Teaching laboratories, water laboratories and small quality-control shops need a motor-driven piston burette for titrating and dosing. The operator watches the sample change colour, so dosing and filling are commanded from a small hand controller beside the beaker. A magnetic stirrer with a stand for the dosing tip belongs to the set.

Several reagents share one instrument. Changing the reagent must need neither tools nor rinsing, and the reagent's liquid parts must not come off during a dose. Users must be able to see air bubbles, and to open the measuring cylinder by hand for cleaning. The reagents are aqueous acids and alkalis. They get spilled, and spills must not reach the electrics.

The set is sold from a laboratory catalogue at a middle price. Cost matters, but comes after accuracy.

| Target or limit | Value |
|---|---|
| Yearly volume | 2,000 sets |
| Volume of one stroke | 50 ml |
| Dosing rate | 100 ml/min |
| Refill after a full stroke | 30 s at most |
| Smallest dose step | 10 µl or finer |
| Volume error at 50 ml | 0.2 %, weighed to ISO 8655-6 |
| Pressure in the liquid path | 1.5 bar dosing, 1 bar suction |
| Reagent bottle (given) | 1 litre, 94 mm square, 224 mm high, GL 45 neck |
| Stirring | 500 ml vessel, up to 2,000 rpm |
| Burette with bottle | 180 wide, 330 deep, 480 mm high; width and depth without hoses and plugs |
| Mass of the set, empty | 5 kg |
| Supply | 12 V, 30 W |
| Connections | computer by USB, two RS-232 instruments |
| Reagent change | 1 minute |

## Design

## What 50 ml and 1.5 bar ask for

One stroke must displace 50 ml within a 480 mm height. Bore and stroke therefore settle force, resolution and height together. The main alternatives, sized at the brief's limits:

| Choice | Option | Result |
|---|---|---|
| Bore x stroke | 25.2 x 100 mm | The neck rises 100 mm; with the same hose loop over it the top comes to about 508 mm. Too high |
| | **35.7 x 50 mm** | 1,001 mm²; 150 N at 1.5 bar |
| | 50.5 x 25 mm | 300 N, and a 5 µm step gives 10 µl, with no margin |
| Motor | In line under the screw | A 40 mm motor lifts the frame at least 18 mm, plus a coupling |
| | **Beside the screw, 1:1 belt** | The frame stays 27 mm above the bench |
| Valve | Two check valves | A full bottle stands about 150 mm above the tip and can siphon through both |
| | **Motor-turned plug** | The plug shuts off the bottle while dosing |
| Reagent unit | Lowered from above | Its catch carries the piston force |
| | **Slid on from behind** | Rails carry the force; the catch only stops sliding |

Bottle, valve, cylinder and piston form one exchange unit. The motors that drive them stay in the base.

## Lifting the piston

A 1.8° stepper turns an M8 x 1 stainless screw. One step is 1 mm / 200 = 5 µm, or 5.0 µl. A bronze nut, kept from turning by a 6 mm guide rod, lifts a 16 mm push rod.

At 1.5 bar the piston needs 150 N, plus an estimated 55 N of lip and wiper friction. At a thread friction of 0.12 the torque is 205 N x 3.7 mm x 0.18 = 0.14 N m. The motor gives about 0.19 N m at 150 rpm. Thread friction exceeds the 1 mm lead's slope, so the screw holds without a brake. Two 608 bearings take thrust both ways.

Reversing loses up to 0.8 mm in rails, coupling, nut, bearings and elastic stretch. That would be 0.8 ml. The piston therefore parks 1 mm below zero, and rises by this amount after a fill while the valve still leads to the bottle.

## Keeping the force out of the housing

The force runs from the glass through sleeve, post, slide plate and rails, and through the rails' screws into the drive frame. Metal bushes round these screws hold the rails at their height. The moulded deck is only clamped under the rails, by the bushes' O-rings. The 2.9 mm slide plate runs in 3.0 mm grooves.

The blue polysulfone sleeve screws by hand to a shoulder on the post. An O-ring under the glass holds it up against the sleeve's ledge, and dosing pressure pushes it the same way. With 285 N from pressure, friction and O-ring, the section at the sleeve's thread carries 285 / 172 mm² = 1.7 MPa.

Glass and piston rise at 15° to the neck, so air leaves first. The PTFE piston jacket has two lips, each pressed out by an O-ring on the dry side.

## Turning the valve, and bolting the unit

A PTFE cone seats in the valve body under a 15 N spring (1.9 N/mm x 8 mm). The gear motor is limited to 0.5 N m. Its blade floats 0.7 mm each way, so a slightly offset unit puts hardly any side load on the stem.

The push rod's head enters the piston rod's T-slot as the unit slides on. The way in is 11 mm wide and the rod 16 mm, so a raised rod bolts the unit. The blade also bolts it away from the parked angle. A 22 mm spring-loaded key is the catch.

## Spills and the stirrer

The shaft bushes rise through the deck, each with one O-ring to its shaft and one to the deck. At the back the shell's lower edge runs out into a hood over the sockets, which falls 4° and ends in a drip lip. Soft caps close the USB and RS-232 sockets that aren't in use. The stirrer's speed wheel sits in a walled well with a drain.

Two magnets on a steel yoke turn 1.5 mm under the stirrer's top. The tip clamp grips a 10 mm rod by a lever that cocks 4°, so one hand moves it.

## Materials and processes at 2,000 a year

The housings are moulded. Moulds ask for walls of 2 to 2.5 mm, 0.5 to 2° of draft, and slides for side openings. Small round pieces are turned, and flat ones laser-cut without tools of their own.

| Pieces | Material | Process |
|---|---|---|
| Shell, carrier, tower, bottle holder, valve body, clamp | PP | Moulded |
| Trays, front panel, stirrer top | PC-ABS | Moulded |
| Sleeve | Clear polysulfone | Moulded, thread turned |
| Controller shells and keys, speed wheel | ABS | Moulded |
| Frame plates; rails | Aluminium 6061-T6; 6063-T6 | Milled |
| Columns, cylinder post | Aluminium 6061-T6 | Turned |
| Screw, push rod, piston rod, valve stem, guide pin | Stainless 303 | Turned |
| Valve driver; piston core and valve blade | Stainless 304; 316 | Turned |
| Nut | Phosphor bronze | Turned, milled |
| Piston jacket, valve plug, bottle adapter, tip shaft | PTFE | Turned |
| Shaft bushes, release key | Acetal | Turned |
| Slide plate, rear plate, valve flag | Stainless 304 | Laser-cut; slide plate ground, flag bent |
| Key foil | PET | Formed, routed |

Bought parts include the precision-bore glass, motors, belt, bearings, display, RFID reader and tag, hoses and bottle.

## Leads, assembly and service

Most of the base's leads run in clips under the drive frame, outside a wall round the belt. Their slack lets the tray come 80 mm off while plugged in. The main board's headers differ in pole count or series where a swap would do harm.

The drive is built as one frame, then screwed under the deck through the rails. The tray follows with main board and rear plate, and then the exchange unit slides on. For cleaning, the hose nut and the sleeve unscrew by hand, and the glass lifts off. Once the tower is unscrewed and the guide pin is out, the piston lifts out too.

## Check against the brief

- **Stroke volume:** met; 1,001 mm² x 50 mm = 50.05 ml.
- **Dosing rate:** met; it needs 1.67 mm/s, and the drive gives 2.5.
- **Refill:** met; 51 / 2.5 + 0.4 s take-up + 2 s of valve turns = 23 s.
- **Dose step:** met, 5.0 µl.
- **Volume error:** to be tested. The nominal bore gives +0.10 % and its tolerance ±0.06 %, which leaves 0.04 %, or 0.02 mm, for the screw. Each unit therefore needs a correction factor.
- **Pressure:** to be tested. With friction, 1.5 bar asks for 205 N. That is more than the drive's rated 150 N, but a stepper gets no hotter under load, and its peak of 280 N at full speed is 280 / 205 = 1.37 times what is needed. A stiffer screw or tighter lips would eat into this. The pressure puts only 0.15 x 17.85 / 1.55 = 1.7 MPa into the glass, and the lips an estimated 4.5 MPa. But a blocked tip lets the motor reach (280 - 55) / 1,001 = 0.22 N/mm², or 2.2 bar, at full speed. Near standstill the same 1.1 A would give 0.42 x 1.1 / 1.7 = 0.27 N m, and about 3.5 bar. The processor therefore lowers the current as the motor slows, down to 1.1 x 0.19 / 0.27 = 0.77 A, so that it never pushes harder. Glass, hoses, joints and tip must hold 4 bar, as a thread friction of only 0.08 would let 280 x 0.18 / 0.135 = 373 N through; that is to be tested. Suction of 1 bar asks for 100 + 55 = 155 N, but draws the glass down with 150 N against the O-ring's 85 N; how far it sinks must be worked out. More than the 0.2 mm that the take-up has to spare would need a harder O-ring.
- **Reagents:** glass, fluoropolymers and PP are wetted; long contact is to be tested. Alkali spills attack PC, and the sleeve holds the glass against the pressure. It is therefore of clear polysulfone, which withstands them but costs more. The trays, front panel and stirrer top are of PC-ABS, and must be wiped after such spills. Acids and alkalis also attack the bare aluminium of rails and cylinder post, and strong acids the acetal bushes; both need a coating or another material.
- **Spills:** to be tested; the deck is sealed at its shafts and rails, but the release key isn't. The 0.2 mm gap round it lies over the valve motor, and needs a seal or a gutter. The sockets at the back would be open to what runs down the housing, so they have a hood, and caps when unused. Of the 330 - 297 = 33 mm of depth that are left, the hood takes 29. It reaches 326 - 322 = 4 mm past the plugs, and 62 - 43 = 19 mm past the outer sockets on each side.
- **Bottle:** fits as drawn, with 94.6 mm between the holder's ribs and a GL 45 cap; the bottle's tolerance must be asked for.
- **Stirring:** to be tested with 500 ml. The motor is rated at 2,400 rpm and 5 mN m.
- **Size:** met; 163 x 326 mm with the valve's left hose nut and the hood, and about 430 mm high over the hoses. The suction hose loops some 120 mm out at the left.
- **Mass:** met by estimate; 3.5 + 0.9 = 4.4 kg.
- **Supply:** met; stepper 7 W (heat 3.9, work 3.0), valve motor and stirrer 3.6 W each, logic 1 W, bridges and controller about 2 W make 17 W. Both USB-A sockets at their 0.75 A limit add 7.5 W.
- **Connections:** met; USB-B, two USB-A and two RS-232 sockets.
- **Reagent change:** no tools, and no rinsing, as hose and tip go with the unit; the minute is to be timed.
- **Bubbles:** the tower leaves the clear sleeve open in front from 209 mm up, and the liquid starts at 224 mm; how well they show through the blue is to be tested.
- **Volume:** the processes are usual at 2,000 a year; whether the moulds pay isn't shown yet.
- **Cost:** not costed; moulds and parts must be quoted against a middle price.

Three more points stay open. Without an encoder, lost steps show only at the two light barriers; the doses since the last one must then be voided, or an encoder added. The 2 mm left over the risen piston holds about 2 ml, which priming must flush. The stepper's driver chips may reach about 120 °C in a 50 °C housing, an estimate still to be tested; if they get hotter, the board needs more copper.

design.py (build123d, millimetres) builds the pieces and their assembly, and ends with product, the parts list, where each made piece names the folder of its shop programs. Its other words: bodies: what moves as one, the first standing still; joins: how the copies of a body hold; joints: a tree, each at 0 in the pose drawn; after: joints that move first; holds_by: the pair that keeps a setting, or hand, or load; stops: copies that meet at the end of a range; couples: gears, screws, belts and cables; followers: pushed along until they touch; springs: their two ends; cables: drawn only; order: each copy with the way it comes from, and how far; show: about six seconds of the product at work; comes_out: pulls right out; beside: lies by the product; pushed: stays until it is moved on; carries: the load of its use; yearly: how many are made in a year; spec: the ratings, loads, sizes and flows of such a product; turn: leaves its place by turning; drives: what moves each axis; tools: tool points with their payload; unit: two parts of one bought reducer or screw. Part 1 of 5:

FILE: design.py
"""Benchtop piston burette: drive base, 50 ml exchange unit, magnetic stirrer with stand, hand controller."""

import functools
import math

from build123d import *


# ---- Mouldings
WALL, DRAFT, SLIM_DRAFT = 2.5, 1, 0.5
FOOT_D, FOOT_H = 10, 3
BOSS_D, PILOT, CLEAR = 6, 2.3, 3.2  # boss, pilot and clearance hole of a 2.9 tapping screw
SMALL_BOSS_D, SMALL_PILOT, SMALL_CLEAR = 4.6, 1.7, 2.4  # the same of a 2.2 tapping screw
TOWER_D, TOWER_WALL = 11, 1.9  # hollow screw towers of the trays
BOARD_T = 1.6
M3_CLEAR, M3_SINK, M4_CLEAR, M4_SINK = 3.4, 6.8, 4.5, 9
SEAL_CORD, SEAL_DEPTH, SEAL_W = 1.5, 1.2, 2  # the O-rings against spills: their cord, and the room that squeezes it by a fifth


def lean(height, angle=DRAFT):
    return height * math.tan(math.radians(angle))


# ---- Front panel; u runs across, v up the slope, w out of the face
TILT, PANEL_Z = 30, 31
PANEL_W, PANEL_L, PANEL_DEPTH, CHIN_DRAFT = 153, 140, 18.5, 13
FOIL_T, FOIL_V, EMBOSS = 0.28, (11, 130), 0.6  # each key lies on its switch, and closes it with about 3 N
SCREEN, SCREEN_V, PANE_T = (70, 53), 96, 0.5
DISPLAY, DISPLAY_H, DISPLAY_BOARD, DISPLAY_PITCH = (77, 64), 6.8, (93, 64), (85, 54)
TACT_H, TACT_BODY, TACT_TRAVEL = 8, 3.5, 0.25
BOARD_W = EMBOSS - FOIL_T - TACT_H  # front of the display's and the keys' boards
OBLONG_HOLE, OK_HOLE_R, CURSOR_HOLE_R, CURSOR_WEB = (19, 15), 9, 23.5, 5  # wider than the keys, so that the foil gives round them
KEY_SIZE, KEY_ROWS, KEY_COLUMNS = (18, 10), (47, 27), (39, 60)
CURSOR_V, CURSOR_R, OK_R, KEY_GAP = 37, (10.5, 20.5), 7.5, 2.5
OBLONG_KEYS = [(s * u, KEY_ROWS[0]) for s in (-1, 1) for u in KEY_COLUMNS] + [(KEY_COLUMNS[1], KEY_ROWS[1])]
PANEL_KEYS = OBLONG_KEYS + [(a * sum(CURSOR_R) / 2, CURSOR_V + b * sum(CURSOR_R) / 2) for a, b in ((0, 0), (1, 0), (0, 1), (-1, 0), (0, -1))]
DISPLAY_SCREWS = [(a * DISPLAY_PITCH[0] / 2, SCREEN_V + b * DISPLAY_PITCH[1] / 2) for a in (-1, 1) for b in (-1, 1)]
KEY_BOARD = (-68, 15, 68, 59)
KEY_BOARD_SCREWS = [(-49, 36), (49, 36), (-11, 48), (11, 26)]
PANEL_SCREWS = [(s * 62, v) for s in (-1, 1) for v in (8, 100)]

# ---- Base housing
RIM_Z, SKIRT_Z, REAR_DECK, DECK, HUMP_Z = 18, 74, 92, 118, 141
HUMP_Y, TOE_Y, STEP_Y, BACK_Y = 90, 105, 185, 297.5  # the unit's skirts reach forward to the toe, on both sides of the deck
WAIST, CREASE_Y, SWELL = 71.3, 249, 0.8  # behind the crease the sides stand out by the swell
SHELL_PLAN = [(76.6, -10), (76.6, 86), (WAIST, 140), (WAIST, CREASE_Y), (WAIST + SWELL, CREASE_Y + SWELL), (WAIST + SWELL, BACK_Y)]  # right half, at the rim
CHEEK, SKIRT_PLAY = [(135, REAR_DECK), (124, DECK)], 0.4  # rear edge of the cheeks that cover the skirts' toes
DRIP_COLLAR = (1.6, 1)  # wall and height, round the deck's two holes
FIN, FIN_KNEE, FIN_LEAD_IN = (1.6, 12), 199, (3, 9)  # wall and height of the fins that centre the unit before it meets its catch; their rear ends turn inward
GUARD_W, GUARD_WALL, GUARD_TOP = 20.6, 1.5, 26  # the tray's wall round belt and pulleys, which ends 1 under the drive frame
SKIRT_Y = (143, 175)  # where the shell's edge climbs from the rim to the skirt
CABLE_WINDOW = (64, 38, 60)  # width, front, back
TRAY_W, TRAY_Y, TRAY_TOP, DECK_RIBS = 132.6, (19.5, 292.5), 78, (191, 215, 240, 275)
HOUSING_SCREWS = [(s * x, y, z) for x, y, z in ((45, 45, 48), (55, 258, 76)) for s in (-1, 1)]  # z: where tower and boss meet
BASE_FEET = [(s * 56, y) for s in (-1, 1) for y in (30, 280)]
PORT_WINDOW, REAR_PLATE, REAR_PLATE_Z, REAR_PLATE_T = (92, 50), (110, 60), 38, 1.5  # rear face
REAR_SCREWS = [(a * 50.5, b * 22) for a in (-1, 1) for b in (-1, 1)]
PORT_HOOD, HOOD_LIP_Z = (124, 326), 70  # the shell's hood over the sockets: width and back, and the foot of its drip lip
ROCKER_AT, ROCKER_CUT, SERIAL_AT, SERIAL_D = (-30, 10), (19.2, 13), [(5, 10), (28, 10)], 12

# ---- Boards: outlines as (x0, y0, x1, y1), sockets as (x, y, turn)
MAIN_BOARD, MAIN_Z = (-47.5, 213, 47.5, 288), 14
MAIN_SCREWS = [(s * 42.5, y) for s in (-1, 1) for y in (218, 267)]
PORT_Y, PLUG_Y, PLUG_L = 288.4, 290.4, 32  # mouths of the sockets; shoulders and length of the plugs
DC_X, USB_B_X, USB_A_X = (-38, 38), -19, (0, 19)
SHIELD_HOLES = [(x + s * half, PORT_Y - 10.3) for x, half in ((USB_B_X, 6), *[(x, 6.6) for x in USB_A_X]) for s in (-1, 1)]  # for the legs of the USB sockets
JACK_SLOTS = [((x + dx, PORT_Y - dy), turn) for x in DC_X for dx, dy, turn in ((0, 13.7, 0), (0, 7.7, 0), (-4.7, 10.7, 90))]
JACK_AXIS, USB_A_AXIS, USB_B_AXIS = 6.5, 3.8, 5.6  # above the board
# On the main board, headers of one series and pole count have their supply on the same pins
MAIN_PH8 = {"display": (42.5, 232, 90)}
MAIN_PH6 = {"keys": (42.5, 252, 90)}
MAIN_PH4 = {"piston": (-4, 217.5, 0), "reader": (10, 217.5, 0), "valve": (-43, 241, 90)}
MAIN_PH3 = {"serial 1": (4, 254, 0), "serial 2": (33, 251, 90)}
MAIN_PH2 = {"valve motor": (-42.5, 229, 90)}
MAIN_XH2 = {"switch": (-42.5, 254, 90)}
MAIN_XH4 = {"stepper": (27, 218, 0)}
PH_H, XH_H = 8, 9.8  # height of a mated plug
KEY_SOCKET, DISPLAY_SOCKET = (22, 54), (0, 70)
READER, READER_AT, READER_PITCH, READER_Z = (22, 44), (50, 146), 36, 106

# ---- Piston drive
# A reversal loses 0.8 at most: rails 0.1, T-slot 0.3, nut 0.17, bearings 0.1, spring of the loop 0.1.
# So the piston parks 1 under its zero, and after a fill it rises by this take-up while the valve still leads to the bottle.
AXIS_Y, STROKE, TAKE_UP, LEAD = 124, 50, 1, 1
TRAVEL = TAKE_UP + STROKE
FRAME_Y = 100
LOWER_W, LOWER_BACK, LOWER_Z, LOWER_T, MOTOR_SEAT_T, MOTOR_SEAT_Y = 50, 206, 27, 16, 5, 157
UPPER_W, UPPER_T, LUG_R = 86, 8, 8  # the lug carries the valve driver's bush
DECK_GAP = 0.2  # it takes the scatter of the moulded wall; the O-rings of the rail bushes bridge it, and clamp the deck under the rails with about 250 N
LOWER_TOP, UPPER_TOP = LOWER_Z + LOWER_T, DECK - WALL - DECK_GAP
UPPER_Z = UPPER_TOP - UPPER_T
COLUMNS, COLUMN_D, COLUMN_POCKET, COLUMN_THREAD = [(s * 18.5, y) for s in (-1, 1) for y in (107, 148)], 10, 1.5, 13
COLUMN_L = UPPER_Z - LOWER_TOP + COLUMN_POCKET
GUIDE_OFFSET, GUIDE_D, GUIDE_L, GUIDE_SEAT = 17, 6, 80, 8
BEARING_BORE, BEARING_D, BEARING_W, LOCK_NUT_H, SHOULDER_D = 8, 22, 7, 4, 18  # two 608, ring on ring, so that the lock nut's force misses the balls
BEARING_TOP = LOWER_TOP + 0.3  # they stand out of their seat, and the retainer clamps their outer rings
BEARING_Z = BEARING_TOP - 2 * BEARING_W
RETAINER, RETAINER_T, RETAINER_X = (40, 24), 2, 15.5
PULLEY_TEETH, BELT_TEETH, BELT_PITCH, BELT_W = 20, 79, 2, 6  # GT2
PULLEY_HUB, PULLEY_L, PULLEY_Z = 7, 16, 8.5
BELT_SPAN = (BELT_TEETH - PULLEY_TEETH) * BELT_PITCH / 2
MOTOR_Y = AXIS_Y + BELT_SPAN
NEMA, NEMA_L, NEMA_PITCH, NEMA_PILOT, BELT_ADJUST = 42.3, 40, 31, 22, 1  # NEMA 17
NEMA_HOLES = [(a * NEMA_PITCH / 2, b * NEMA_PITCH / 2) for a in (-1, 1) for b in (-1, 1)]
SHAFT_D, SHAFT_FLAT, FLAT_L = 5, 2, 15
NUT_Z, NUT_D, NUT_W, NUT_H, NUT_FIN, FORK_W = 46.5, 39, 22, 22, 2, 6.06
OVERRUN = 0.5  # so far past its travel the nut's flange meets a hard stop: the screw's collar below, the upper plate above
NUT_T = UPPER_Z - OVERRUN - TRAVEL - NUT_Z
ROD_D, ROD_TOP, HEAD_D, NECK_D, NECK_H, HEAD_H, HEAD_LEAD_IN = 16, 120.7, 10, 5, 3.3, 3, (1.2, 0.6)  # parked, the rod's shoulder is 0.3 under the slide plate
ROD_L = ROD_TOP - NUT_Z - NUT_T
# The bushes of push rod and valve driver rise through the deck. One O-ring seals each to its shaft and one to the deck, so what weeps from the unit runs off outside.
BUSH_D, BUSH_HEAD, BUSH_RECESS, BUSH_FOOT, BUSH_TOP = 22, 24.8, (25, 1.5), 0.3, 119.8  # its foot ends inside the plate, out of the nut's reach
BUSH_PRESS, BUSH_PLAY = 0.06, 0.1  # both bushes are this tight in the plate, and their bores close by as much; the play is what is left then
WIPER_D, WIPER_Z, DECK_SEALS, DECK_SEAL_Z, DECK_PLAY = 18.6, 118, (22.5, 12.5), 117.2, 0.2  # the wiper's groove; the outer rings' bores and height; the bushes' play in the deck
CLIP_D, CLIP_W, CLIP_T, CLIP_REACH, CLIP_X, CLIP_Y = 8, 10, 1.5, 12, 20.5, (126, 183)  # P-clips that hold the leads under the lower plate; their screws
CLIP_SCREWS = [(s * CLIP_X, y) for s in (-1, 1) for y in CLIP_Y]
SENSOR_SCREW_Z = (LOWER_Z + LOWER_T / 2, UPPER_Z + UPPER_T / 2)
SENSOR_BOARD, BARRIER_Z, SENSOR_SOCKET = (-12, 30, 12, 115.3), (NUT_Z + 4.5, NUT_Z + TRAVEL + 4.5), (0, 76)
RAIL_X, RAIL_Y, RAIL_H, RAIL_GROOVE = (28, 41), (96, 166), 9, (4, 3, 6)  # groove: depth, floor, roof
RAIL_FLARE, RAIL_SCREW_X, RAIL_SCREW_Y = (4, 0.8), 35.5, (108, 154)  # flare: length, and rise on each side
RAIL_SCREWS = [(s * RAIL_SCREW_X, y) for s in (-1, 1) for y in RAIL_SCREW_Y]
RAIL_BUSH_D, RAIL_BUSH_SEAT = 7, 1.75  # the rails stand on the upper plate by these bushes, which pass through the deck
RAIL_BUSH_L, RAIL_SEAL_SEAT = DECK - UPPER_TOP + 2 * RAIL_BUSH_SEAT, (RAIL_BUSH_D + 2 * SEAL_W, SEAL_DEPTH - DECK_GAP)

# ---- Valve and its drive
VALVE_AT, VALVE_D, VALVE_HEAD_D, PORT_Z, VALVE_TOP, COVER_Z, COVER_TOP = (-52, 158), 25, 18, 149, 157, 149.4, 159
UPPER_BACK, VALVE_TAB = VALVE_AT[1] + LUG_R, (3, 0.3)  # the tab bridges the cover's seam in front
PORT_ANGLES, STUB_D, STUB_R, PASSAGE_D, VALVE_SCREW_R = (0, 90, 180), 8, 24.5, 1.5, 10  # the hoses go on stubs M8 x 1, so that no clamping force reaches the seat
SEAT_Z, SEAT_D, SEAT_TAPER = 145, 10.4, 1 / 5  # the cone's wide end
STEM_Z, STEM_D, STEM_HEAD, SPRING_ROOM_D = 120, 10, (14.6, 6), 15.4
# The stem runs in a bush that is piloted in the body, in line with the cone. The spring seats the plug with 15 N, is 2 short of solid, and turns with its steel washer on the bush
VALVE_BUSH_Z, VALVE_BUSH_H, VALVE_BUSH_NOSE, VALVE_BUSH_FLANGE, VALVE_BUSH_W = 125, 10, 15, (26, 2), 19
CUP_D, CUP_Z, VALVE_WASHER, VALVE_SPRING_L, WEEP_D, WEEP_R = 12.9, 129.5, (12.6, 10.2, 0.5), 8, 2, 5.8  # the cup holds the spring, and drains through the weep hole
TANG, TANG_H, TANG_R = (8, 11), 4.5, (2, 3.5)  # the plug's tang bears 1 N m, and its unlike corners clock it
STEM_SLOT, SLOT_DEPTH, SLOT_REACH, BLADE_PLAY = 2.4, 4.7, 3.2, 4.1  # the slot is blind, so it takes the blade one way only; the blade turns 4.1 degrees before it drives
GEAR_MOTOR_Z, GEAR_MOTOR_OFFSET, GEAR_MOTOR_RING = 86, 7, 31
GEAR_MOTOR_HOLES = [(GEAR_MOTOR_OFFSET + GEAR_MOTOR_RING / 2 * math.cos(a), GEAR_MOTOR_RING / 2 * math.sin(a)) for a in map(math.radians, (60, 120, 240, 300))]
BRACKET_T, BRACKET_R, BRACKET_X, BRACKET_Y, BRACKET_FOOT = 2, 2, (-63, -32), (112, 146, 177), 29
BRACKET_SCREW_Y = (117, 134)
DRIVER_Z, DRIVER_HUB, DRIVER_D, DRIVER_L, DRIVER_SEAL, DRIVER_SEAL_Z = 95, (14, 10), 10, 22, 7.5, 112
DRIVER_SEAT, DRIVER_BUSH_HEAD, DRIVER_BUSH_TOP, DRIVER_BUSH_LIP = 12, 14.8, 119.2, (7.6, 0.8)  # the lip keeps the blade in
# The blade is the middle of an Oldham coupling: it slides across the driver by its tongue and along the stem's slot, so the stem gets a pure torque though the unit stands 0.7 off
BLADE_T, BLADE_W, BLADE_H, BLADE_FLANGE, TONGUE = 2, 6, 7, (8.6, 1.2), (3, 2.4)
BLADE_FLOAT = (DRIVER_D - BLADE_FLANGE[0]) / 2
FLAG_R, FLAG_W, FLAG_T, FLAG_DROP, FLAG_SEAT, FLAG_FLAT = 17, 7, 1, 8, 12, 5.2  # the flat of its seat clocks the flag to the blade
VALVE_BOARD, VALVE_BOARD_NOTCH, SPACER_H = (-62, 112, -26, 163), (-44, 150.5), 4
VALVE_BOARD_SCREWS, VALVE_SOCKET = [(-58, 127), (-36, 134)], (-46, 117)
VALVE_BOARD_Z = GEAR_MOTOR_Z + BRACKET_T + SPACER_H

# ---- Release key; it is the catch too, and snaps into a hole in the unit's left skirt
RELEASE_AT, RELEASE_D, RELEASE_TRAVEL = (-67.6, 171, 110), 22, 3.2  # middle of its face
RELEASE_HEAD, RELEASE_STEM, RELEASE_RIB_X, RELEASE_SPRING_L, KEY_PIN = 4.2, 5, -45, 13, (2, 8)
RELEASE_SPRING_X, KEY_PIN_X = RELEASE_RIB_X - RELEASE_SPRING_L, RELEASE_RIB_X + WALL + KEY_PIN[0] / 2
HOOD_WALL, RAMP = 1.5, (0.45, 8)  # the hood closes the deck over the key; the skirt's ramp: its edge and length
KEY_LEAD_IN = (2, 1.3)  # width and depth of the key's bevel; it reaches 0.6 past the ramp's edge, and the unit has 0.4 of play

# ---- Exchange unit
CARRIER_W, CARRIER_Y, CARRIER_TOP, CARRIER_HIGH, CARRIER_RAMP, CARRIER_DRAFT = 136.4, (90.8, 296.5), 131, 140, (224, 235), 1.5
CREASE_TOP, RAMP_BLEND = (265, 123), 5
BOTTLE_Y, WELL, WELL_R, WELL_WALL, LINER_WALL = 241, 104, 6, 2.2, 1.8
BOTTLE_Z = REAR_DECK + WELL_WALL + LINER_WALL
BOTTLE_W, BOTTLE_R, BOTTLE_H, GL45 = 94, 22, 224, 45  # 1 litre, GL 45 neck
SLIDE_PLATE, SLIDE_T, SLIDE_Z = (-31.7, 94, 31.7, 156), 2.9, DECK + RAIL_GROOVE[1]  # ground, for 0.1 of play in the rails
FRONT_PEGS, TOWER_SCREWS, PEG_TOP = [(s * 21, 100) for s in (-1, 1)], [(s * 21, 147) for s in (-1, 1)], 137
TAG_AT, TAG_D, TAG_T, TAG_Z = (53, READER_AT[1]), 20, 1.5, 123
TOWER_W, TOWER_TOP, TOWER_TILT, TOWER_WALL_T, TOWER_BACK = 54, 273, 28.5, 2.4, (118, 33)  # back: middle and radius of its arc
TOWER_HEEL, TOWER_GAP, TOWER_TONGUE = [(137, 152), (158, 136)], 1, (46, 0.4)  # its gap to the panel; the tongue's width and gap
GRIP = [(128, 243), (138, 243), (147, 257.5), (163, 258), (163, TOWER_TOP), (128, TOWER_TOP)]
LABEL, LABEL_V, LABEL_DEPTH, TOWER_SEAM, WINDOW_D = (37, 45), 5, 0.6, (0.4, 3), 45.2  # seam: its step, and how far under the top
SLEEVE_D, SLEEVE_Z, SLEEVE_TOP, SLEEVE_WALL, FLUTES, FLUTE_L = 43, 190, 281, 1.8, 18, 24
SLEEVE_L, SLEEVE_DRAFT, SLEEVE_THREAD = SLEEVE_TOP - SLEEVE_Z, 0.55, (42, 1, 12)  # M42 x 1
BORE, GLASS_D, GLASS_Z, GLASS_TOP = 35.7, 38.8, 205, 300.5  # 50 ml in a stroke of 50
CONE = 15  # sleeve, glass and piston rise to the neck at this angle, which leads the air out
CROWN_GAP = 2  # over the risen piston; the glass's cone (0.5), the other lengths (0.3) and the way on to the hard stop (0.5) leave 0.7 of it
# The sleeve screws down to a shoulder of the post. The dosing pressure pushes the glass against the sleeve's rigid ledge, on which it already bears:
# an O-ring of 50 Shore under its foot, squeezed by a fifth, holds it up there with 85 N
LEDGE_D, CUSHION, CUSHION_H = 35.8, (35, 2.5), 2
PISTON_Z, JACKET_H, JACKET_END, PISTON_ROD_Z, PISTON_STUD = 208, 16, 2, 121.2, 9
PISTON_ROD_L, HEAD_PLAY, SLOT_PLAY = PISTON_Z - PISTON_ROD_Z, 0.15, 0.3  # on each side of the push rod's head and neck
T_SLOT_ROOF, T_SLOT_MOUTH = ROD_TOP + NECK_H + HEAD_H + HEAD_PLAY - PISTON_ROD_Z, (4, 20)  # mouth: where it starts to flare, and its angle
GUIDE_PIN_D, GUIDE_PIN_Z, KEYWAY = 3, 183, (3.2, 2)  # the pin keeps the T-slot along the rails
GUIDE_PIN_SINK, GUIDE_PIN_SLOT = 8, (1, 1)  # it is an M4 screw, whose sunk head stops it 0.3 over the keyway's floor
SPANNER_HOLE, SPANNER_R = (3, 4), 12  # a pin spanner turns the piston off its rod by two holes under the core
RING_T, RING_D, RING_PILOT, HOME_GAP = 2, 40.4, (22, 2), 0.2  # the centring ring centres the glass, guides the rod and stops the piston just under its parked height
POST_TOP, POST_D, POST_WAIST, POST_PILOT, POST_BORE, POST_HEAD, POST_SCREW_R = GLASS_Z - CUSHION_H - RING_T, 44.5, 26, 24, 16.5, 23, 16.5
GUIDE_PIN_Y = ROD_D / 2 - KEYWAY[1] + 0.3
GUIDE_PIN_L = POST_D / 2 - GUIDE_PIN_Y
ENTRY = (11, 6.5)  # width and height of the way in for the push rod's head; the rod itself is too thick for it, and so bolts the unit as soon as it rises
PORT_DEPTH, PORT_THREAD, FITTING_STEM, FITTING_HEAD, HOSE_D = 10, 8.4, 11.5, (10.5, 18), 3  # M6 flat-bottom port for 3 x 2 hose
FITTING_L, HOSE_BORE, HOSE_SPANS, FLARE, FERRULE_H = FITTING_STEM + FITTING_HEAD[1], 2, 40, (4.8, 0.5), 2
UNION_D, UNION_THREAD, UNION_TAIL, STUB_THREAD = 11, 9.5, 9.5, 10.5  # M8 x 1 union nut for the same hose
CAP_D, CAP_H, CAP_TOP, CAP_RIBS = 54, 26, 325, 24
ADAPTER_Z, ADAPTER_H, SUCTION_X, SUCTION_L, DRYER_X = 310, 19, -10, 218, 6.5
DRYER_D, DRYER_L, DRYER_SEAT, SOCKET_H, SOCKET_SPIGOT = 15.6, 89, 7, 9, 18

# ---- Stirrer; x from its middle
STIRRER_X, STIRRER_W, STIRRER_BACK, STIRRER_RIM, STIRRER_TOP = 142, 129, 221, 32, 50
STIRRER_TRAY_W, STIRRER_TRAY_Y, CHIN = 116, (19.5, 216), (14, 22, 4.5)  # chin: its lower edge, its back, how far its cheeks lean in
PLATE_Y, PLATE_T, MAT = (58, 131), 0.5, (82, 177)  # the black plate; width and back of the shallow field behind it
STIR_AT, STAND_Y, STAND_D, STAND_TOP = (-4, 97), 165, 10, 347
STIRRER_SCREWS, STIRRER_JOINT_Z = [(s * 48, y) for s in (-1, 1) for y in (72, 203)], 35
STIRRER_FEET = [(s * 48, y) for s in (-1, 1) for y in (30, 186)]
MOUNT, MOUNT_Z, MOUNT_T = (60, 80, 184), 30, 2  # width, front, back
MOUNT_SCREWS = [(STIR_AT[0] + s * 24, y) for s in (-1, 1) for y in (87, 177)]
STIR_MOTOR_R, HOLDER_Z, HOLDER_H, YOKE, YOKE_T, YOKE_SCREW_R, MAGNET_R = 8.5, 34.6, 5.4, (42, 14), 2, 5.5, 14
WHEEL_AT, WHEEL_D, WHEEL_L, WHEEL_HUB, WHEEL_SEAT = (36, 39, 37.5), 30, 36, 2.5, (5.9, 12.5)  # at: middle of its open end
POT_AXIS, POT_X, POT_BUSH, POT_WASHER = 6.5, 30, (7, 7), (9.5, 1)  # bush M7 x 0.75; its rubber washer is squeezed by a sixth
# Spills that pass the wheel fall from a lip into a well with a drain; the potentiometer is sealed into the well's wall
WELL_AT, SPLASH_WALL, SPLASH_TOP, DRIP_LIP = (31.7, 57), 2.3, 47, (1.6, 1.5)  # at: the corner of its two walls
DRAINS, DRAIN_D = [(44, 46), (-34, 97), (-4, 150)], 4  # the well's, and two in the main floor
ROD_SEAL_Z, ROD_SEAL_D, ROD_COLLAR_BORE = 47.5, 8, 10.3  # an O-ring in a groove of the stand rod shuts its hole
SPEED_BOARD, SPEED_Z = (-22, 24, POT_X, 58), WHEEL_AT[2] - POT_AXIS - BOARD_T
SPEED_SCREWS, SPEED_XH2 = [(-17, 29), (-17, 47), (22, 28.5), (22, 53.5)], {"supply": (-6, 54, 0), "motor": (8, 54, 0)}
STIRRER_JACK = (-30, 19)  # x, z
BEAKER_D, BEAKER_H, BEAKER_WALL, SAMPLE_H, BEAKER_TICK = 47.5, 76, 1.5, 36, 12.9  # a tick for each 20 ml

# ---- Clamp; from the rod's axis
CLAMP_Z, CLAMP_H, CLAMP_HEAD_D, ARM_W, ARM_Y = 166, 24, 49, 28, (-45, 20)
CLAMP_REACH = STAND_Y - STIR_AT[1]
CLAMP_SIDE = [(-100, 0), (-26, 0, 50), (-10, -7, 20), (25, -7), (25, 16.5), (-30, CLAMP_H, 250), (-100, CLAMP_H)]
SOCKETS = [(1, 1, 13), (-16.5, 1, 12), (-9, 14, 5), (2, 16, 9), (17, -1, 5), (-11.5, -16, 13), (10.5, -16.5, 13)]  # x, y, diameter
CLAMP_CORING = [(-0.5, -11, 7), (10.5, -5, 6), (-1, -19.5, 5.5), (-16, 11.5, 5.5), (18, -8, 5), (-8, -5.5, 5), (-8, 7, 4.5), (19.5, 4.5, 4.5), (11.5, 2.5, 4), (-5.5, 19.5, 4), (10, 19.5, 4),
                (-18.5, -8.5, 3.5), (-3, 10, 3), (-11, 19.5, 3), (5.5, 9.5, 2.5)]
SLITS, SLIT_H = [(-9, -9, 2, 6), (9, -9, 2, 6), (-23.5, 1, 4, 2)], 21  # x, y, width, length
TIP_AT, TIP_HEAD_H, TIP_SHAFT_D, TIP_SHAFT_L, TIP_BORE, TIP_L = (13, 11), 18, 7, 76, 3, 34
PIVOT, COCK, LEVER_W, LEVER_T, LEVER_L, LEVER_KNEE, LEVER_RISE = (11, 15), 4, 21.5, 4, 54, -19, 10
LEVER_SIDE = [(-LEVER_L - 1, -LEVER_T / 2), (5, -LEVER_T / 2), (5, LEVER_T / 2), (LEVER_KNEE, LEVER_T / 2), (-LEVER_L - 1, LEVER_T / 2 + LEVER_RISE)]
CLAMP_SPRING_Y, CLAMP_SPRING_L, LEVER_STOP = -30, 19, 16
CLAMP_DROP = 25  # until the tip stands just over the beaker's floor
COLLAR_D, COLLAR_H, WING_SCREW_L = 22, 10, 16

# ---- Hand controller
MOUSE_AT, MOUSE_D, MOUSE_SEAM, MOUSE_H, MOUSE_WALL = (121, -108), 63, 6.5, 17, 2
MOUSE_DOME_R, MOUSE_TOP, MOUSE_KEY_TOP = 150, 20, 22.5  # top and keys are domed; their heights in the middle
MOUSE_KEY_ANGLES, MOUSE_KEY_R, MOUSE_KEY_GAP, MOUSE_SWITCH_R = (-90, 180), 27, 3.6, 16.5
MOUSE_BOARD_D, MOUSE_BOARD_Z, MOUSE_SCREWS = 52, 4.5, [(19, -7), (-7, 19)]
MOUSE_CABLE, MOUSE_KEY_PLAY = (5, 9.9, 3.5), 0.3  # cable: angle, height, diameter
CABLE_STOP_R, CABLE_STOP = 24.5, (5.5, 3)

# ---- Springs: wire, outside diameter
RELEASE_SPRING, VALVE_SPRING, CLAMP_SPRING = (0.6, 8), (1, 12.5), (0.8, 6.5)


def seal_groove(d, root, z):
    """The profile of an O-ring's groove round height z, in a face of diameter d."""
    return [(d, z - SEAL_W / 2), (root, z - SEAL_W / 2), (root, z + SEAL_W / 2), (d, z + SEAL_W / 2)]


# ---- Turned pieces: (diameter, z) from the bottom up; fits come off the shaft
SCREW_COLLAR, COLLAR_TOP = BEARING_TOP - PULLEY_Z, NUT_Z - OVERRUN - PULLEY_Z
LEAD_SCREW = [(4, 0), (SHAFT_D - 0.02, 0.5), (SHAFT_D - 0.02, PULLEY_L), (6.8, PULLEY_L), (8, PULLEY_L + 0.6), (8, SCREW_COLLAR), (11.5, SCREW_COLLAR), (11.5, COLLAR_TOP),
              (6.6, COLLAR_TOP), (6.6, COLLAR_TOP + 2), (8, COLLAR_TOP + 2), (8, 102.9), (6.8, 103.5)]
LOCK_THREAD, LEAD_THREAD = (PULLEY_L, 22), (COLLAR_TOP + 2, LEAD_SCREW[-1][1])  # both M8 x 1
NUT = [(NUT_D, 0), (NUT_D, NUT_T), (10.6, NUT_T), (10.6, NUT_T + 2), (12, NUT_T + 2), (12, NUT_H - 0.6), (10.8, NUT_H)]
HEAD_Z, HEAD_FACE = ROD_L + NECK_H, HEAD_D - 2 * HEAD_LEAD_IN[0]
PUSH_ROD = [(15, 0), (ROD_D, 0.5), (ROD_D, ROD_L - 0.6), (ROD_D - 1.2, ROD_L), (NECK_D, ROD_L), (NECK_D, HEAD_Z), (HEAD_FACE, HEAD_Z),
            (HEAD_D, HEAD_Z + HEAD_LEAD_IN[1]), (HEAD_D, HEAD_Z + HEAD_H - HEAD_LEAD_IN[1]), (HEAD_FACE, HEAD_Z + HEAD_H)]
PUSH_ROD_BORE = [(12, 0), (12, 16), (11, 16), (11, 18), (9, 18), (9, 58.5), (0, 61.2)]
COLUMN = [(COLUMN_D - 1, 0), (COLUMN_D, 0.5), (COLUMN_D, COLUMN_L - 0.5), (COLUMN_D - 1, COLUMN_L)]
BUSH_H, BUSH_NECK, DECK_HOLES = BUSH_TOP - UPPER_Z, UPPER_T - BUSH_RECESS[1], [head + 2 * DECK_PLAY for head in (BUSH_HEAD, DRIVER_BUSH_HEAD)]
BUSH_GROOVE, DRIVER_BUSH_GROOVE = (seal_groove(d - 2 * DECK_PLAY, d - 2 * SEAL_DEPTH, DECK_SEAL_Z - UPPER_Z) for d in DECK_HOLES)
ROD_BORE, DRIVER_JOURNAL = ROD_D + BUSH_PLAY + BUSH_PRESS, DRIVER_D - BUSH_PLAY - BUSH_PRESS
WIPER_GROOVE, DRIVER_GROOVE = seal_groove(ROD_BORE, WIPER_D, WIPER_Z - UPPER_Z), seal_groove(DRIVER_JOURNAL, DRIVER_D - 2 * SEAL_DEPTH, DRIVER_SEAL_Z - DRIVER_Z)
BUSH = [(BUSH_D - 1, BUSH_FOOT), (BUSH_D + BUSH_PRESS, BUSH_FOOT + 0.8), (BUSH_D + BUSH_PRESS, BUSH_NECK), (BUSH_HEAD, BUSH_NECK), *BUSH_GROOVE, (BUSH_HEAD, BUSH_H - 0.6), (BUSH_HEAD - 1.2, BUSH_H)]
BUSH_BORE = [(ROD_BORE, BUSH_FOOT), *WIPER_GROOVE, (ROD_BORE, BUSH_H)]
DRIVER_BUSH_H = DRIVER_BUSH_TOP - UPPER_Z
DRIVER_BUSH = [(DRIVER_SEAT - 0.4, 0), (DRIVER_SEAT + BUSH_PRESS, 0.6), (DRIVER_SEAT + BUSH_PRESS, UPPER_T), (DRIVER_BUSH_HEAD, UPPER_T), *DRIVER_BUSH_GROOVE,
               (DRIVER_BUSH_HEAD, DRIVER_BUSH_H - 0.3), (DRIVER_BUSH_HEAD - 0.6, DRIVER_BUSH_H)]
DRIVER_BUSH_BORE = [(DRIVER_D + 0.6, 0), (DRIVER_D, 0.8), *[(d, DRIVER_BUSH_H - DRIVER_BUSH_LIP[1]) for d in (DRIVER_D, DRIVER_BUSH_LIP[0])], (DRIVER_BUSH_LIP[0], DRIVER_BUSH_H)]
RAIL_BUSH = [(RAIL_BUSH_D - 0.65, 0), (RAIL_BUSH_D - 0.05, 0.3), (RAIL_BUSH_D - 0.05, RAIL_BUSH_L - 0.3), (RAIL_BUSH_D - 0.65, RAIL_BUSH_L)]
DRIVER = [(DRIVER_HUB[0] - 1, 0), (DRIVER_HUB[0], 0.5), DRIVER_HUB, (FLAG_SEAT, DRIVER_HUB[1]), (FLAG_SEAT, DRIVER_HUB[1] + FLAG_T), (DRIVER_JOURNAL, DRIVER_HUB[1] + FLAG_T), *DRIVER_GROOVE,
          (DRIVER_JOURNAL, DRIVER_L - 0.5), (DRIVER_JOURNAL - 1, DRIVER_L)]
BLADE = [(BLADE_FLANGE[0], -TONGUE[1]), BLADE_FLANGE, (BLADE_W, BLADE_FLANGE[1]), (BLADE_W, BLADE_H - 0.5), (BLADE_W - 1, BLADE_H)]
DRIVER_BORE = [(6, 0), (6, 13), (5.8, 13), (5.8, 14), (0, 15.7)]
KEY_SHOULDER, KEY_L = RELEASE_SPRING_X - RELEASE_AT[0], KEY_PIN_X + 3.5 - RELEASE_AT[0]
RELEASE_KEY = [(RELEASE_D - 2 * KEY_LEAD_IN[0], 0), (RELEASE_D, KEY_LEAD_IN[1]), (RELEASE_D, RELEASE_HEAD), (9, RELEASE_HEAD), (9, KEY_SHOULDER),
               (RELEASE_STEM, KEY_SHOULDER), (RELEASE_STEM, KEY_L - 0.5), (RELEASE_STEM - 1, KEY_L)]
PISTON_ROD = [(ROD_D - 1, 0), (ROD_D, 0.5), (ROD_D, PISTON_ROD_L), (4.6, PISTON_ROD_L), (4.6, PISTON_ROD_L + 1.6), (6, PISTON_ROD_L + 1.6),
              (6, PISTON_ROD_L + PISTON_STUD - 0.6), (4.8, PISTON_ROD_L + PISTON_STUD)]
# The jacket's thin wall floats round the core. An O-ring 29.5 x 2 on its dry side, squeezed by a fifth, presses each lip out with 1.5 N a mm and follows its wear:
# 3 MPa on the lip, 50 N of friction, 4.5 MPa in the glass.
LIP_D, VALLEY_D, JACKET_D, LIP_W, LIP_FLANK, LIP_Z = BORE + 0.06, BORE - 0.7, 33, 0.5, 1.2, (4.8, 10.3)
CORE_D, CORE_H, GLAND_D, GLAND_W, PISTON_RING = JACKET_D - 0.3, JACKET_H - JACKET_END, JACKET_D - 3.2, 2.6, (29.5, 2)
# The jacket's mouth is a lead-in to ISO 3601-2, as wide as the seated O-rings and with rounded edges; so is the far flank of its snap groove
MOUTH_D, MOUTH_ANGLE, MOUTH_R, SNAP_GROOVE_W = GLAND_D + 2 * PISTON_RING[1], 20, 0.3, 0.5
MOUTH_L = (MOUTH_D - JACKET_D) / 2 / lean(1, MOUTH_ANGLE)
HOOK_D, HOOK_H, RIM_D = JACKET_D + 0.08, 2, BORE - 0.3  # the jacket's rim hooks under this step of the core, and the glass keeps it there
BARB_D, BARB_LAND, BARB_RAMP = MOUTH_D - 0.1, 0.2, 0.8  # the core's barb lies under both O-rings
GLANDS = [(z - GLAND_W / 2, z + GLAND_W / 2) for z in LIP_Z]
BARB = [(BARB_D, HOOK_H), (BARB_D, HOOK_H + BARB_LAND), (CORE_D, HOOK_H + BARB_LAND + BARB_RAMP)]
CORE = [(HOOK_D, 0), (HOOK_D, HOOK_H), *BARB, *[p for low, high in GLANDS for p in ((CORE_D, low), (GLAND_D, low), (GLAND_D, high), (CORE_D, high))], (CORE_D, CORE_H - 1.2), (CORE_D - 1.2, CORE_H)]
CORE_BORE = [(6, 0), (6, 10.6), (5, 10.6), (5, 12.3), (1.5, 12.3), (1.5, CORE_H)]  # M6, and the vent
LIP = [(VALLEY_D, -LIP_W / 2 - LIP_FLANK), (LIP_D, -LIP_W / 2), (LIP_D, LIP_W / 2), (VALLEY_D, LIP_W / 2 + LIP_FLANK)]
LIPS = [(d, z + up) for z in LIP_Z for d, up in LIP]
JACKET = [(RIM_D, 0), (RIM_D, LIPS[0][1]), *LIPS[1:], (VALLEY_D, JACKET_H), (HOSE_BORE, JACKET_H + lean((VALLEY_D - HOSE_BORE) / 2, CONE))]
MOUTH, SNAP_FLANK = ([(MOUTH_D, z), (JACKET_D, z + MOUTH_L)] for z in (0, HOOK_H + SNAP_GROOVE_W))
JACKET_BORE = [*MOUTH, (JACKET_D, HOOK_H), (MOUTH_D, HOOK_H), *SNAP_FLANK, (JACKET_D, CORE_H), (0, CORE_H)]
BARREL_L, GLASS_L = PISTON_Z + JACKET_H + TRAVEL + CROWN_GAP - GLASS_Z, GLASS_TOP - GLASS_Z
GLASS = [(GLASS_D, 0), (GLASS_D, BARREL_L + 2), (STUB_D, BARREL_L + 2 + lean((GLASS_D - STUB_D) / 2, CONE)), (STUB_D, GLASS_L - 0.6), (STUB_D - 1.2, GLASS_L)]
GLASS_BORE = [(BORE + 0.8, 0), (BORE, 1.5), (BORE, BARREL_L), (HOSE_BORE, BARREL_L + lean((BORE - HOSE_BORE) / 2, CONE)), (HOSE_BORE, GLASS_L)]
RING_TOP = PISTON_Z - HOME_GAP - POST_TOP
CUSHION_SEAT = (RING_T, RING_T + CUSHION_H)
CENTRING_RING = [(RING_PILOT[0] - 1, -RING_PILOT[1]), (RING_PILOT[0] - 0.1, 0.5 - RING_PILOT[1]), (RING_PILOT[0] - 0.1, 0), (RING_D, 0), (RING_D, RING_T), *[(CUSHION[0], z) for z in CUSHION_SEAT],
                 (BORE - 0.2, CUSHION_SEAT[1]), (BORE - 0.2, RING_TOP - 0.5), (BORE - 1.2, RING_TOP)]
RING_BORE, POST_H, POST_FLANGE, POST_SHOULDER = ROD_D + 0.2, POST_TOP - SLIDE_Z, CARRIER_TOP + 1 - SLIDE_Z, SLEEVE_Z - SLIDE_Z
POST_RELIEF = [(SLEEVE_THREAD[0] - 1.6, z) for z in (POST_SHOULDER, POST_SHOULDER + 2)]
POST = [(POST_PILOT - 1, 0), (POST_PILOT, 0.5), (POST_PILOT, SLIDE_T), (POST_D, SLIDE_T), (POST_D, POST_FLANGE), (POST_WAIST, POST_FLANGE), (POST_WAIST, POST_H - POST_HEAD),
        (POST_D, POST_H - POST_HEAD), (POST_D, POST_SHOULDER), *POST_RELIEF, (SLEEVE_THREAD[0], POST_RELIEF[1][1]), (SLEEVE_THREAD[0], POST_H - 0.7), (SLEEVE_THREAD[0] - 1.4, POST_H)]
GUIDE_PIN_THREAD = (2.4, GUIDE_PIN_L - 3.5)
GUIDE_PIN = [(GUIDE_PIN_D - 0.6, 0), (GUIDE_PIN_D, 0.3), (GUIDE_PIN_D, GUIDE_PIN_THREAD[0]), (4, GUIDE_PIN_THREAD[0] + 0.5), (4, GUIDE_PIN_THREAD[1]), (GUIDE_PIN_D, GUIDE_PIN_THREAD[1]),
             (GUIDE_PIN_D, GUIDE_PIN_L - 2), (GUIDE_PIN_SINK - 4, GUIDE_PIN_L - 2), (GUIDE_PIN_SINK - 0.8, GUIDE_PIN_L - 0.4), (GUIDE_PIN_SINK - 0.8, GUIDE_PIN_L)]
POST_HOLLOW = [(POST_BORE, 0), (POST_BORE, POST_H - RING_PILOT[1] - 0.3), (RING_PILOT[0], POST_H - RING_PILOT[1] - 0.3), (RING_PILOT[0], POST_H)]
VALVE_SPRING_Z = CUP_Z + VALVE_WASHER[2]
PLUG_Z = VALVE_SPRING_Z + VALVE_SPRING_L + STEM_HEAD[1]  # the plug's shoulder; it has 1 to follow its wear
VALVE_H, PLUG_H, STEM_H = VALVE_TOP - CARRIER_TOP, VALVE_TOP - 1 - PLUG_Z, PLUG_Z - STEM_Z
VALVE_SEAT = [(SEAT_D - SEAT_TAPER * (z - SEAT_Z), z - CARRIER_TOP) for z in (SEAT_Z - 0.5, VALVE_TOP + 0.5)]
VALVE_PLUG = [(SEAT_D - SEAT_TAPER * (PLUG_Z + z - SEAT_Z), z) for z in (0, PLUG_H)]
VALVE_STEM = [(STEM_D - 0.7, 0), (STEM_D - 0.06, 0.5), (STEM_D - 0.06, STEM_H - STEM_HEAD[1]), (STEM_HEAD[0], STEM_H - STEM_HEAD[1]), (STEM_HEAD[0], STEM_H)]
FLANGE_TOP = CARRIER_TOP - WALL - VALVE_BUSH_Z
FLANGE_Z = FLANGE_TOP - VALVE_BUSH_FLANGE[1]
VALVE_BUSH = [(VALVE_BUSH_NOSE, 0), (VALVE_BUSH_NOSE, FLANGE_Z), (VALVE_BUSH_FLANGE[0], FLANGE_Z), (VALVE_BUSH_FLANGE[0], FLANGE_TOP), (SPRING_ROOM_D - 0.04, FLANGE_TOP),
              (SPRING_ROOM_D - 0.04, VALVE_BUSH_H - 0.6), (SPRING_ROOM_D - 0.8, VALVE_BUSH_H)]
VALVE_BUSH_BORE = [(STEM_D, 0), (STEM_D, CUP_Z - VALVE_BUSH_Z), (CUP_D, CUP_Z - VALVE_BUSH_Z), (CUP_D, VALVE_BUSH_H)]
ADAPTER = [(28, 0), (29.5, 1), (29.5, 10), (40, 10), (40, 12.5), (33.5, 12.5), (33.5, ADAPTER_H - 0.5), (32.5, ADAPTER_H)]
TUBE_SOCKET = [(6.6, 0), (8, 0.7), (8, SOCKET_SPIGOT - 2), (6.4, SOCKET_SPIGOT - 2), (6.4, SOCKET_SPIGOT), (18, SOCKET_SPIGOT), (18, SOCKET_SPIGOT + SOCKET_H)]
TUBE_SOCKET_BORE = [(3, 0), (3, SOCKET_SPIGOT + SOCKET_H - DRYER_SEAT), (DRYER_D - 0.06, SOCKET_SPIGOT + SOCKET_H - DRYER_SEAT), (DRYER_D + 0.06, SOCKET_SPIGOT + SOCKET_H)]
TIP_NECK = TIP_SHAFT_L - TIP_HEAD_H
TIP_SHAFT = [(TIP_SHAFT_D, 0), (TIP_SHAFT_D, TIP_NECK), (9.2, TIP_NECK), (9.76, TIP_NECK + 0.6), (10.06, TIP_SHAFT_L)]
TIP_SHAFT_BORE = [(TIP_BORE + 0.7, 0), (TIP_BORE, 0.6), (TIP_BORE, TIP_SHAFT_L - PORT_DEPTH), (5, TIP_SHAFT_L - PORT_DEPTH), (5, TIP_SHAFT_L - PORT_THREAD), (6, TIP_SHAFT_L - PORT_THREAD), (6, TIP_SHAFT_L)]
STUD_L = 9
STAND_L = STAND_TOP - MOUNT_Z - MOUNT_T + STUD_L
STAND_GROOVE = seal_groove(STAND_D, ROD_SEAL_D, ROD_SEAL_Z - STAND_TOP + STAND_L)
STAND_ROD = [(4.8, 0), (6, 0.6), (6, STUD_L - 1.6), (4.6, STUD_L - 1.6), (4.6, STUD_L), (STAND_D, STUD_L), *STAND_GROOVE, (STAND_D, STAND_L - 1), (STAND_D - 2, STAND_L)]
COLLAR = [(COLLAR_D - 1, 0), (COLLAR_D, 0.5), (COLLAR_D, COLLAR_H - 0.5), (COLLAR_D - 1, COLLAR_H)]
HOLDER = [(17, 0), (18, 0.5), (18, HOLDER_H), (4.95, HOLDER_H), (4.95, HOLDER_H + 1.5), (4.3, HOLDER_H + 1.8)]

UP, DOWN = (Align.CENTER, Align.CENTER, Align.MIN), (Align.CENTER, Align.CENTER, Align.MAX)
CUT = Mode.SUBTRACT


# ---- Shapes that many pieces use
def polar(r, angle):
    return r * math.cos(math.radians(angle)), r * math.sin(math.radians(angle))


def on_panel(v, w):
    """(y, z) of a point of the sloping front."""
    c, s = polar(1, TILT)
    return v * s - w * c, PANEL_Z + v * c + w * s

def inset(points, t):
    """A counter-clockwise outline, moved in by t."""
    moved = []
    for a, b, c in zip(points[-1:] + points, points, points[1:] + points[:1]):
        n, m = (Vector(p[1] - q[1], q[0] - p[0]).normalized() for p, q in ((a, b), (b, c)))
        corner = Vector(b) + (n + m) * (t / (1 + n.dot(m)))
        moved.append((corner.X, corner.Y))
    return moved


def across(points, half=150):
    """A side outline (y, z), extruded across; a corner (y, z, radius) is blended."""
    with BuildPart() as prism:
        with BuildSketch(Plane.YZ) as side:
            Polygon(*[corner[:2] for corner in points], align=None)
            for y, z, radius in (corner for corner in points if len(corner) > 2):
                fillet(side.vertices().sort_by_distance((y, z, 0))[0], radius)
        extrude(amount=half, both=True)
    return prism.part


def block(width, y0, y1, wide, narrow, radius=0, draft=DRAFT, x=0):
    """A drafted block that has its sizes at height wide and tapers toward height narrow."""
    with BuildPart() as solid:
        with BuildSketch(Plane((x, (y0 + y1) / 2, wide), (1, 0, 0), (0, 0, narrow - wide))):
            RectangleRounded(width, y1 - y0, radius) if radius > 0 else Rectangle(width, y1 - y0)
        extrude(amount=abs(narrow - wide), taper=draft)
    return solid.part


def post(d, tip, root, at=(0, 0), draft=SLIM_DRAFT):
    """A round boss or core pin, d across at height tip and wider toward height root."""
    height, plane = abs(root - tip), Plane((*at, tip), z_dir=(0, 0, root - tip))
    return Solid.make_cone(d / 2, d / 2 + lean(height, draft), height, plane) if draft else Solid.make_cylinder(d / 2, height, plane)


def pilot(d, mouth, floor, at):
    """The cored hole of a tapping screw, d across at its mouth."""
    return post(d - 2 * lean(abs(floor - mouth), SLIM_DRAFT), floor, mouth, at)


def pin(d, length, at, along):
    return Solid.make_cylinder(d / 2, length, Plane(at, z_dir=along))


def drilled(d, depth, at, along, tap=0, tap_depth=0):
    """A drilled hole with its point, and its thread."""
    end = Vector(at) + Vector(along).normalized() * depth
    hole = pin(d, depth, at, along).fuse(Solid.make_cone(d / 2, 0, 0.3 * d, Plane(end, z_dir=along)))
    return hole.fuse(pin(tap, tap_depth, at, along)) if tap else hole


def turned(outer, bore=0):
    """A turned blank; bore is a profile, or the diameter of a plain hole."""
    bore = bore if isinstance(bore, list) else [(bore, outer[0][1]), (bore, outer[-1][1])]
    if bore[-1][1] < outer[-1][1]:
        bore = bore + [(0, outer[-1][1])]
    with BuildPart() as blank:
        with BuildSketch(Plane.XZ):
            Polygon(*[(d / 2, z) for d, z in outer + bore[::-1]], align=None)
        revolve()
    return blank.part


def plate(box, thickness, radius, holes, d, z=0):
    """A flat oblong (x0, y0, x1, y1) with round corners and screw holes."""
    with BuildPart() as flat:
        with BuildSketch(Plane.XY.offset(z)):
            with Locations(((box[0] + box[2]) / 2, (box[1] + box[3]) / 2)):
                RectangleRounded(box[2] - box[0], box[3] - box[1], radius)
            with Locations(*holes):
                Circle(d / 2, mode=CUT)
        extrude(amount=thickness)
    return flat.part


def screw_tower(at, top):
    """Outside and hollow of a tray's screw tower."""
    return post(TOWER_D, top, FOOT_H + 1, at), [post(TOWER_D - 2 * TOWER_WALL, top - WALL, FOOT_H - 1, at), post(CLEAR, top + 1, top - WALL - 1, at, 0)]


# ---- Base housing
SHELL_EDGE = [(-50, RIM_Z), (SKIRT_Y[0], RIM_Z), (SKIRT_Y[1], SKIRT_Z), (350, SKIRT_Z)]
TRAY_EDGE = [(-50, RIM_Z + WALL), (SKIRT_Y[0] - 4, RIM_Z + WALL), (SKIRT_Y[1] - 3, TRAY_TOP), (350, TRAY_TOP)]
PANEL = Location((0, 0, PANEL_Z), (90 - TILT, 0, 0))
REAR = Location((0, TRAY_Y[1] - WALL + lean(REAR_PLATE_Z - FOOT_H), REAR_PLATE_Z), (90 - DRAFT, 0, 0))  # z points into the housing


def below(edge, low=-40):
    """All that lies under a side line."""
    return across([(edge[0][0], low), (edge[-1][0], low), *edge[::-1]])


@functools.cache
def shell_plan(t):
    """The shell's drafted sides and back, t under their skin."""
    outline = SHELL_PLAN + [(-x, y) for x, y in SHELL_PLAN[::-1]]
    with BuildPart() as sides:
        with BuildSketch(Plane.XY.offset(RIM_Z - 8)) as plan:
            Polygon(*inset(outline, t - lean(8)), align=None)
            fillet(plan.vertices().group_by(Axis.Y)[-1], 7 - t)
        extrude(amount=HUMP_Z, taper=DRAFT)
    return sides.part


def between_skirts(t):
    """The room between the unit's skirts, t short of their play."""
    return block(CARRIER_W + 2 * (lean(10, CARRIER_DRAFT) - WALL - SKIRT_PLAY - t), HUMP_Y - 20, STEP_Y + 20, REAR_DECK - 10, HUMP_Z, 0, CARRIER_DRAFT)


@functools.cache
def shell_body(t):
    """The shell as one solid, t under its skin; behind the toes its deck is a pedestal."""
    slope_top = (HUMP_Z - on_panel(0, -PANEL_DEPTH)[1]) / polar(1, TILT)[0]
    front, pedestal = (across(inset([on_panel(-30, -PANEL_DEPTH), (320, on_panel(-30, -PANEL_DEPTH)[1]), (320, REAR_DECK), (step + 0.5, REAR_DECK), (step, DECK), (HUMP_Y + 0.4, DECK), (HUMP_Y, HUMP_Z),
                                     on_panel(slope_top, -PANEL_DEPTH)], t)) for step in (TOE_Y - 1.5, STEP_Y))
    with BuildPart() as body:
        add(shell_plan(t))
        add(front + (pedestal & between_skirts(t)), mode=Mode.INTERSECT)
    return body.part


def cheeks():
    """The shell's sides, where they run on outside the skirts."""
    side = [(TOE_Y - 2, REAR_DECK), *CHEEK, (TOE_Y - 2, DECK)]
    return (shell_plan(0) & across(side)) - block(CARRIER_W + 2 * (SKIRT_PLAY + lean(HUMP_Z - REAR_DECK)), HUMP_Y, STEP_Y, HUMP_Z, SKIRT_Z)


def release_bore():
    """The release key's seat in the pedestal's side, and its guide in the rib."""
    floor = RELEASE_HEAD + RELEASE_TRAVEL
    return turned([(RELEASE_D + 0.4, -40), (RELEASE_D + 0.4, floor), (RELEASE_STEM + 0.2, floor), (RELEASE_STEM + 0.2, KEY_L)]).moved(Location(RELEASE_AT, (0, 90, 0)))


def release_hood():
    back = RELEASE_AT[0] + RELEASE_HEAD + RELEASE_TRAVEL + HOOD_WALL
    return pin(RELEASE_D + 0.4 + 2 * HOOD_WALL, 20, RELEASE_AT, (1, 0, 0)) & between_skirts(0) & block(20, HUMP_Y, STEP_Y, DECK - 1, HUMP_Z, x=back - 10)


def guide_fins():
    """They carry the pedestal's sides on to the back, where the skirts' toes arrive."""
    (wall, height), (inward, length) = FIN, FIN_LEAD_IN
    x = CARRIER_W / 2 - WALL - SKIRT_PLAY - lean(height, CARRIER_DRAFT)
    side = [(x, STEP_Y - 1), (x, FIN_KNEE), (x - inward, FIN_KNEE + length)]
    with BuildPart() as fins:
        with BuildSketch(Plane.XY.offset(REAR_DECK + height)):
            Polygon(*side, *[(u - wall, y) for u, y in side[::-1]], align=None)
        extrude(amount=-height - 1, taper=-CARRIER_DRAFT)
        mirror(about=Plane.YZ)
    return fins.part


DECK_AXES = [(0, AXIS_Y), VALVE_AT]


def deck_holes():
    """The seats of the bushes' outer O-rings, with a lead-in underneath."""
    return [turned([(d + 0.8, DECK - WALL), (d, DECK - WALL + 0.6), (d, DECK + DRIP_COLLAR[1])]).moved(Location(at)) for at, d in zip(DECK_AXES, DECK_HOLES)]


def port_hood():
    """The hood over the sockets; it starts inside the shell's back wall, falls to the back and ends in a drip lip."""
    (width, back), front = PORT_HOOD, BACK_Y - WALL + 0.2
    roof = [(front, SKIRT_Z + 4), (back + 10, SKIRT_Z + 1)]
    solid = block(width, front - 20, back, HOOD_LIP_Z, SKIRT_Z + 8, 3) & across([(front + 1, HOOD_LIP_Z - 1), (back + 10, HOOD_LIP_Z - 1), *roof[::-1]])
    room = block(width - 2 * WALL, front - 30, back - WALL, HOOD_LIP_Z - 1, SKIRT_Z + 8) & below([(y, z - WALL) for y, z in roof])
    return solid - room


def make_shell(drilled_holes=True):
    with BuildPart() as shell:
        add(shell_body(0))
        add(cheeks())
        add(guide_fins())
        add(shell_body(WALL), mode=CUT)
        add(below(SHELL_EDGE), mode=CUT)
        add(port_hood())
        for x, y, z in HOUSING_SCREWS:  # bosses that meet the tray's towers
            add(post(BOSS_D, z, REAR_DECK, (x, y)) & shell_body(WALL / 2))
            add(pilot(PILOT, z, z + (16 if y < HUMP_Y else REAR_DECK - WALL - z), (x, y)), mode=CUT)
        for y in DECK_RIBS:  # ribs under the bottle, which bear on the tray's edge
            add(block(2 * WAIST, y - 0.8, y + 0.8, REAR_DECK - 1, TRAY_TOP, 0, SLIM_DRAFT) & shell_body(WALL / 2))
        for s in (-1, 1):  # bosses of the tag reader
            at = (READER_AT[0], READER_AT[1] + s * READER_PITCH / 2)
            add(post(SMALL_BOSS_D, READER_Z, DECK - 1, at))
            add(pilot(SMALL_PILOT, READER_Z, DECK - WALL, at), mode=CUT)
        add(block(WALL + 2 * lean(DECK - 1 - RELEASE_AT[2], SLIM_DRAFT), UPPER_BACK + 0.5, RELEASE_AT[1] + 6, DECK - 1, RELEASE_AT[2] - 6, 0, SLIM_DRAFT, RELEASE_RIB_X + WALL / 2))
        add(release_hood())
        add(release_bore(), mode=CUT)
        add([post(d + 2 * DRIP_COLLAR[0], DECK + DRIP_COLLAR[1], DECK - 1, at, 0) for at, d in zip(DECK_AXES, DECK_HOLES)])  # they keep puddles off the seals; the deck sheds them to the sides and the back
        add(deck_holes(), mode=CUT)
        add([post(RAIL_BUSH_D + 0.2, DECK, UPPER_TOP, at, 0) for at in RAIL_SCREWS], mode=CUT)
        add(cable_window(), mode=CUT)
        if drilled_holes:
            add([pin(CLEAR, WALL + 2, (u, v, 1 - PANEL_DEPTH), (0, 0, -1)).moved(PANEL) for u, v in PANEL_SCREWS], mode=CUT)
    return shell.part


def cable_window():
    return block(CABLE_WINDOW[0], *CABLE_WINDOW[1:], RIM_Z, DECK, 6, 2)


@functools.cache
def tray_body(t):
    grow = 2 * lean(TRAY_TOP + 5 - FOOT_H) - 2 * t
    return block(TRAY_W + grow, TRAY_Y[0] - grow / 2, TRAY_Y[1] + grow / 2, TRAY_TOP + 5, FOOT_H + t, 7 - t)


def port_window(reach):
    """The window of the rear plate and its screw holes."""
    with BuildPart() as window:
        with BuildSketch(Plane.XZ.offset(-REAR.position.Y + 1).shift_origin((0, REAR.position.Y - 1, REAR_PLATE_Z))):
            RectangleRounded(*PORT_WINDOW, 3)
            with Locations(*REAR_SCREWS):
                Circle(M3_CLEAR / 2)
        extrude(amount=-reach)
    return window.part
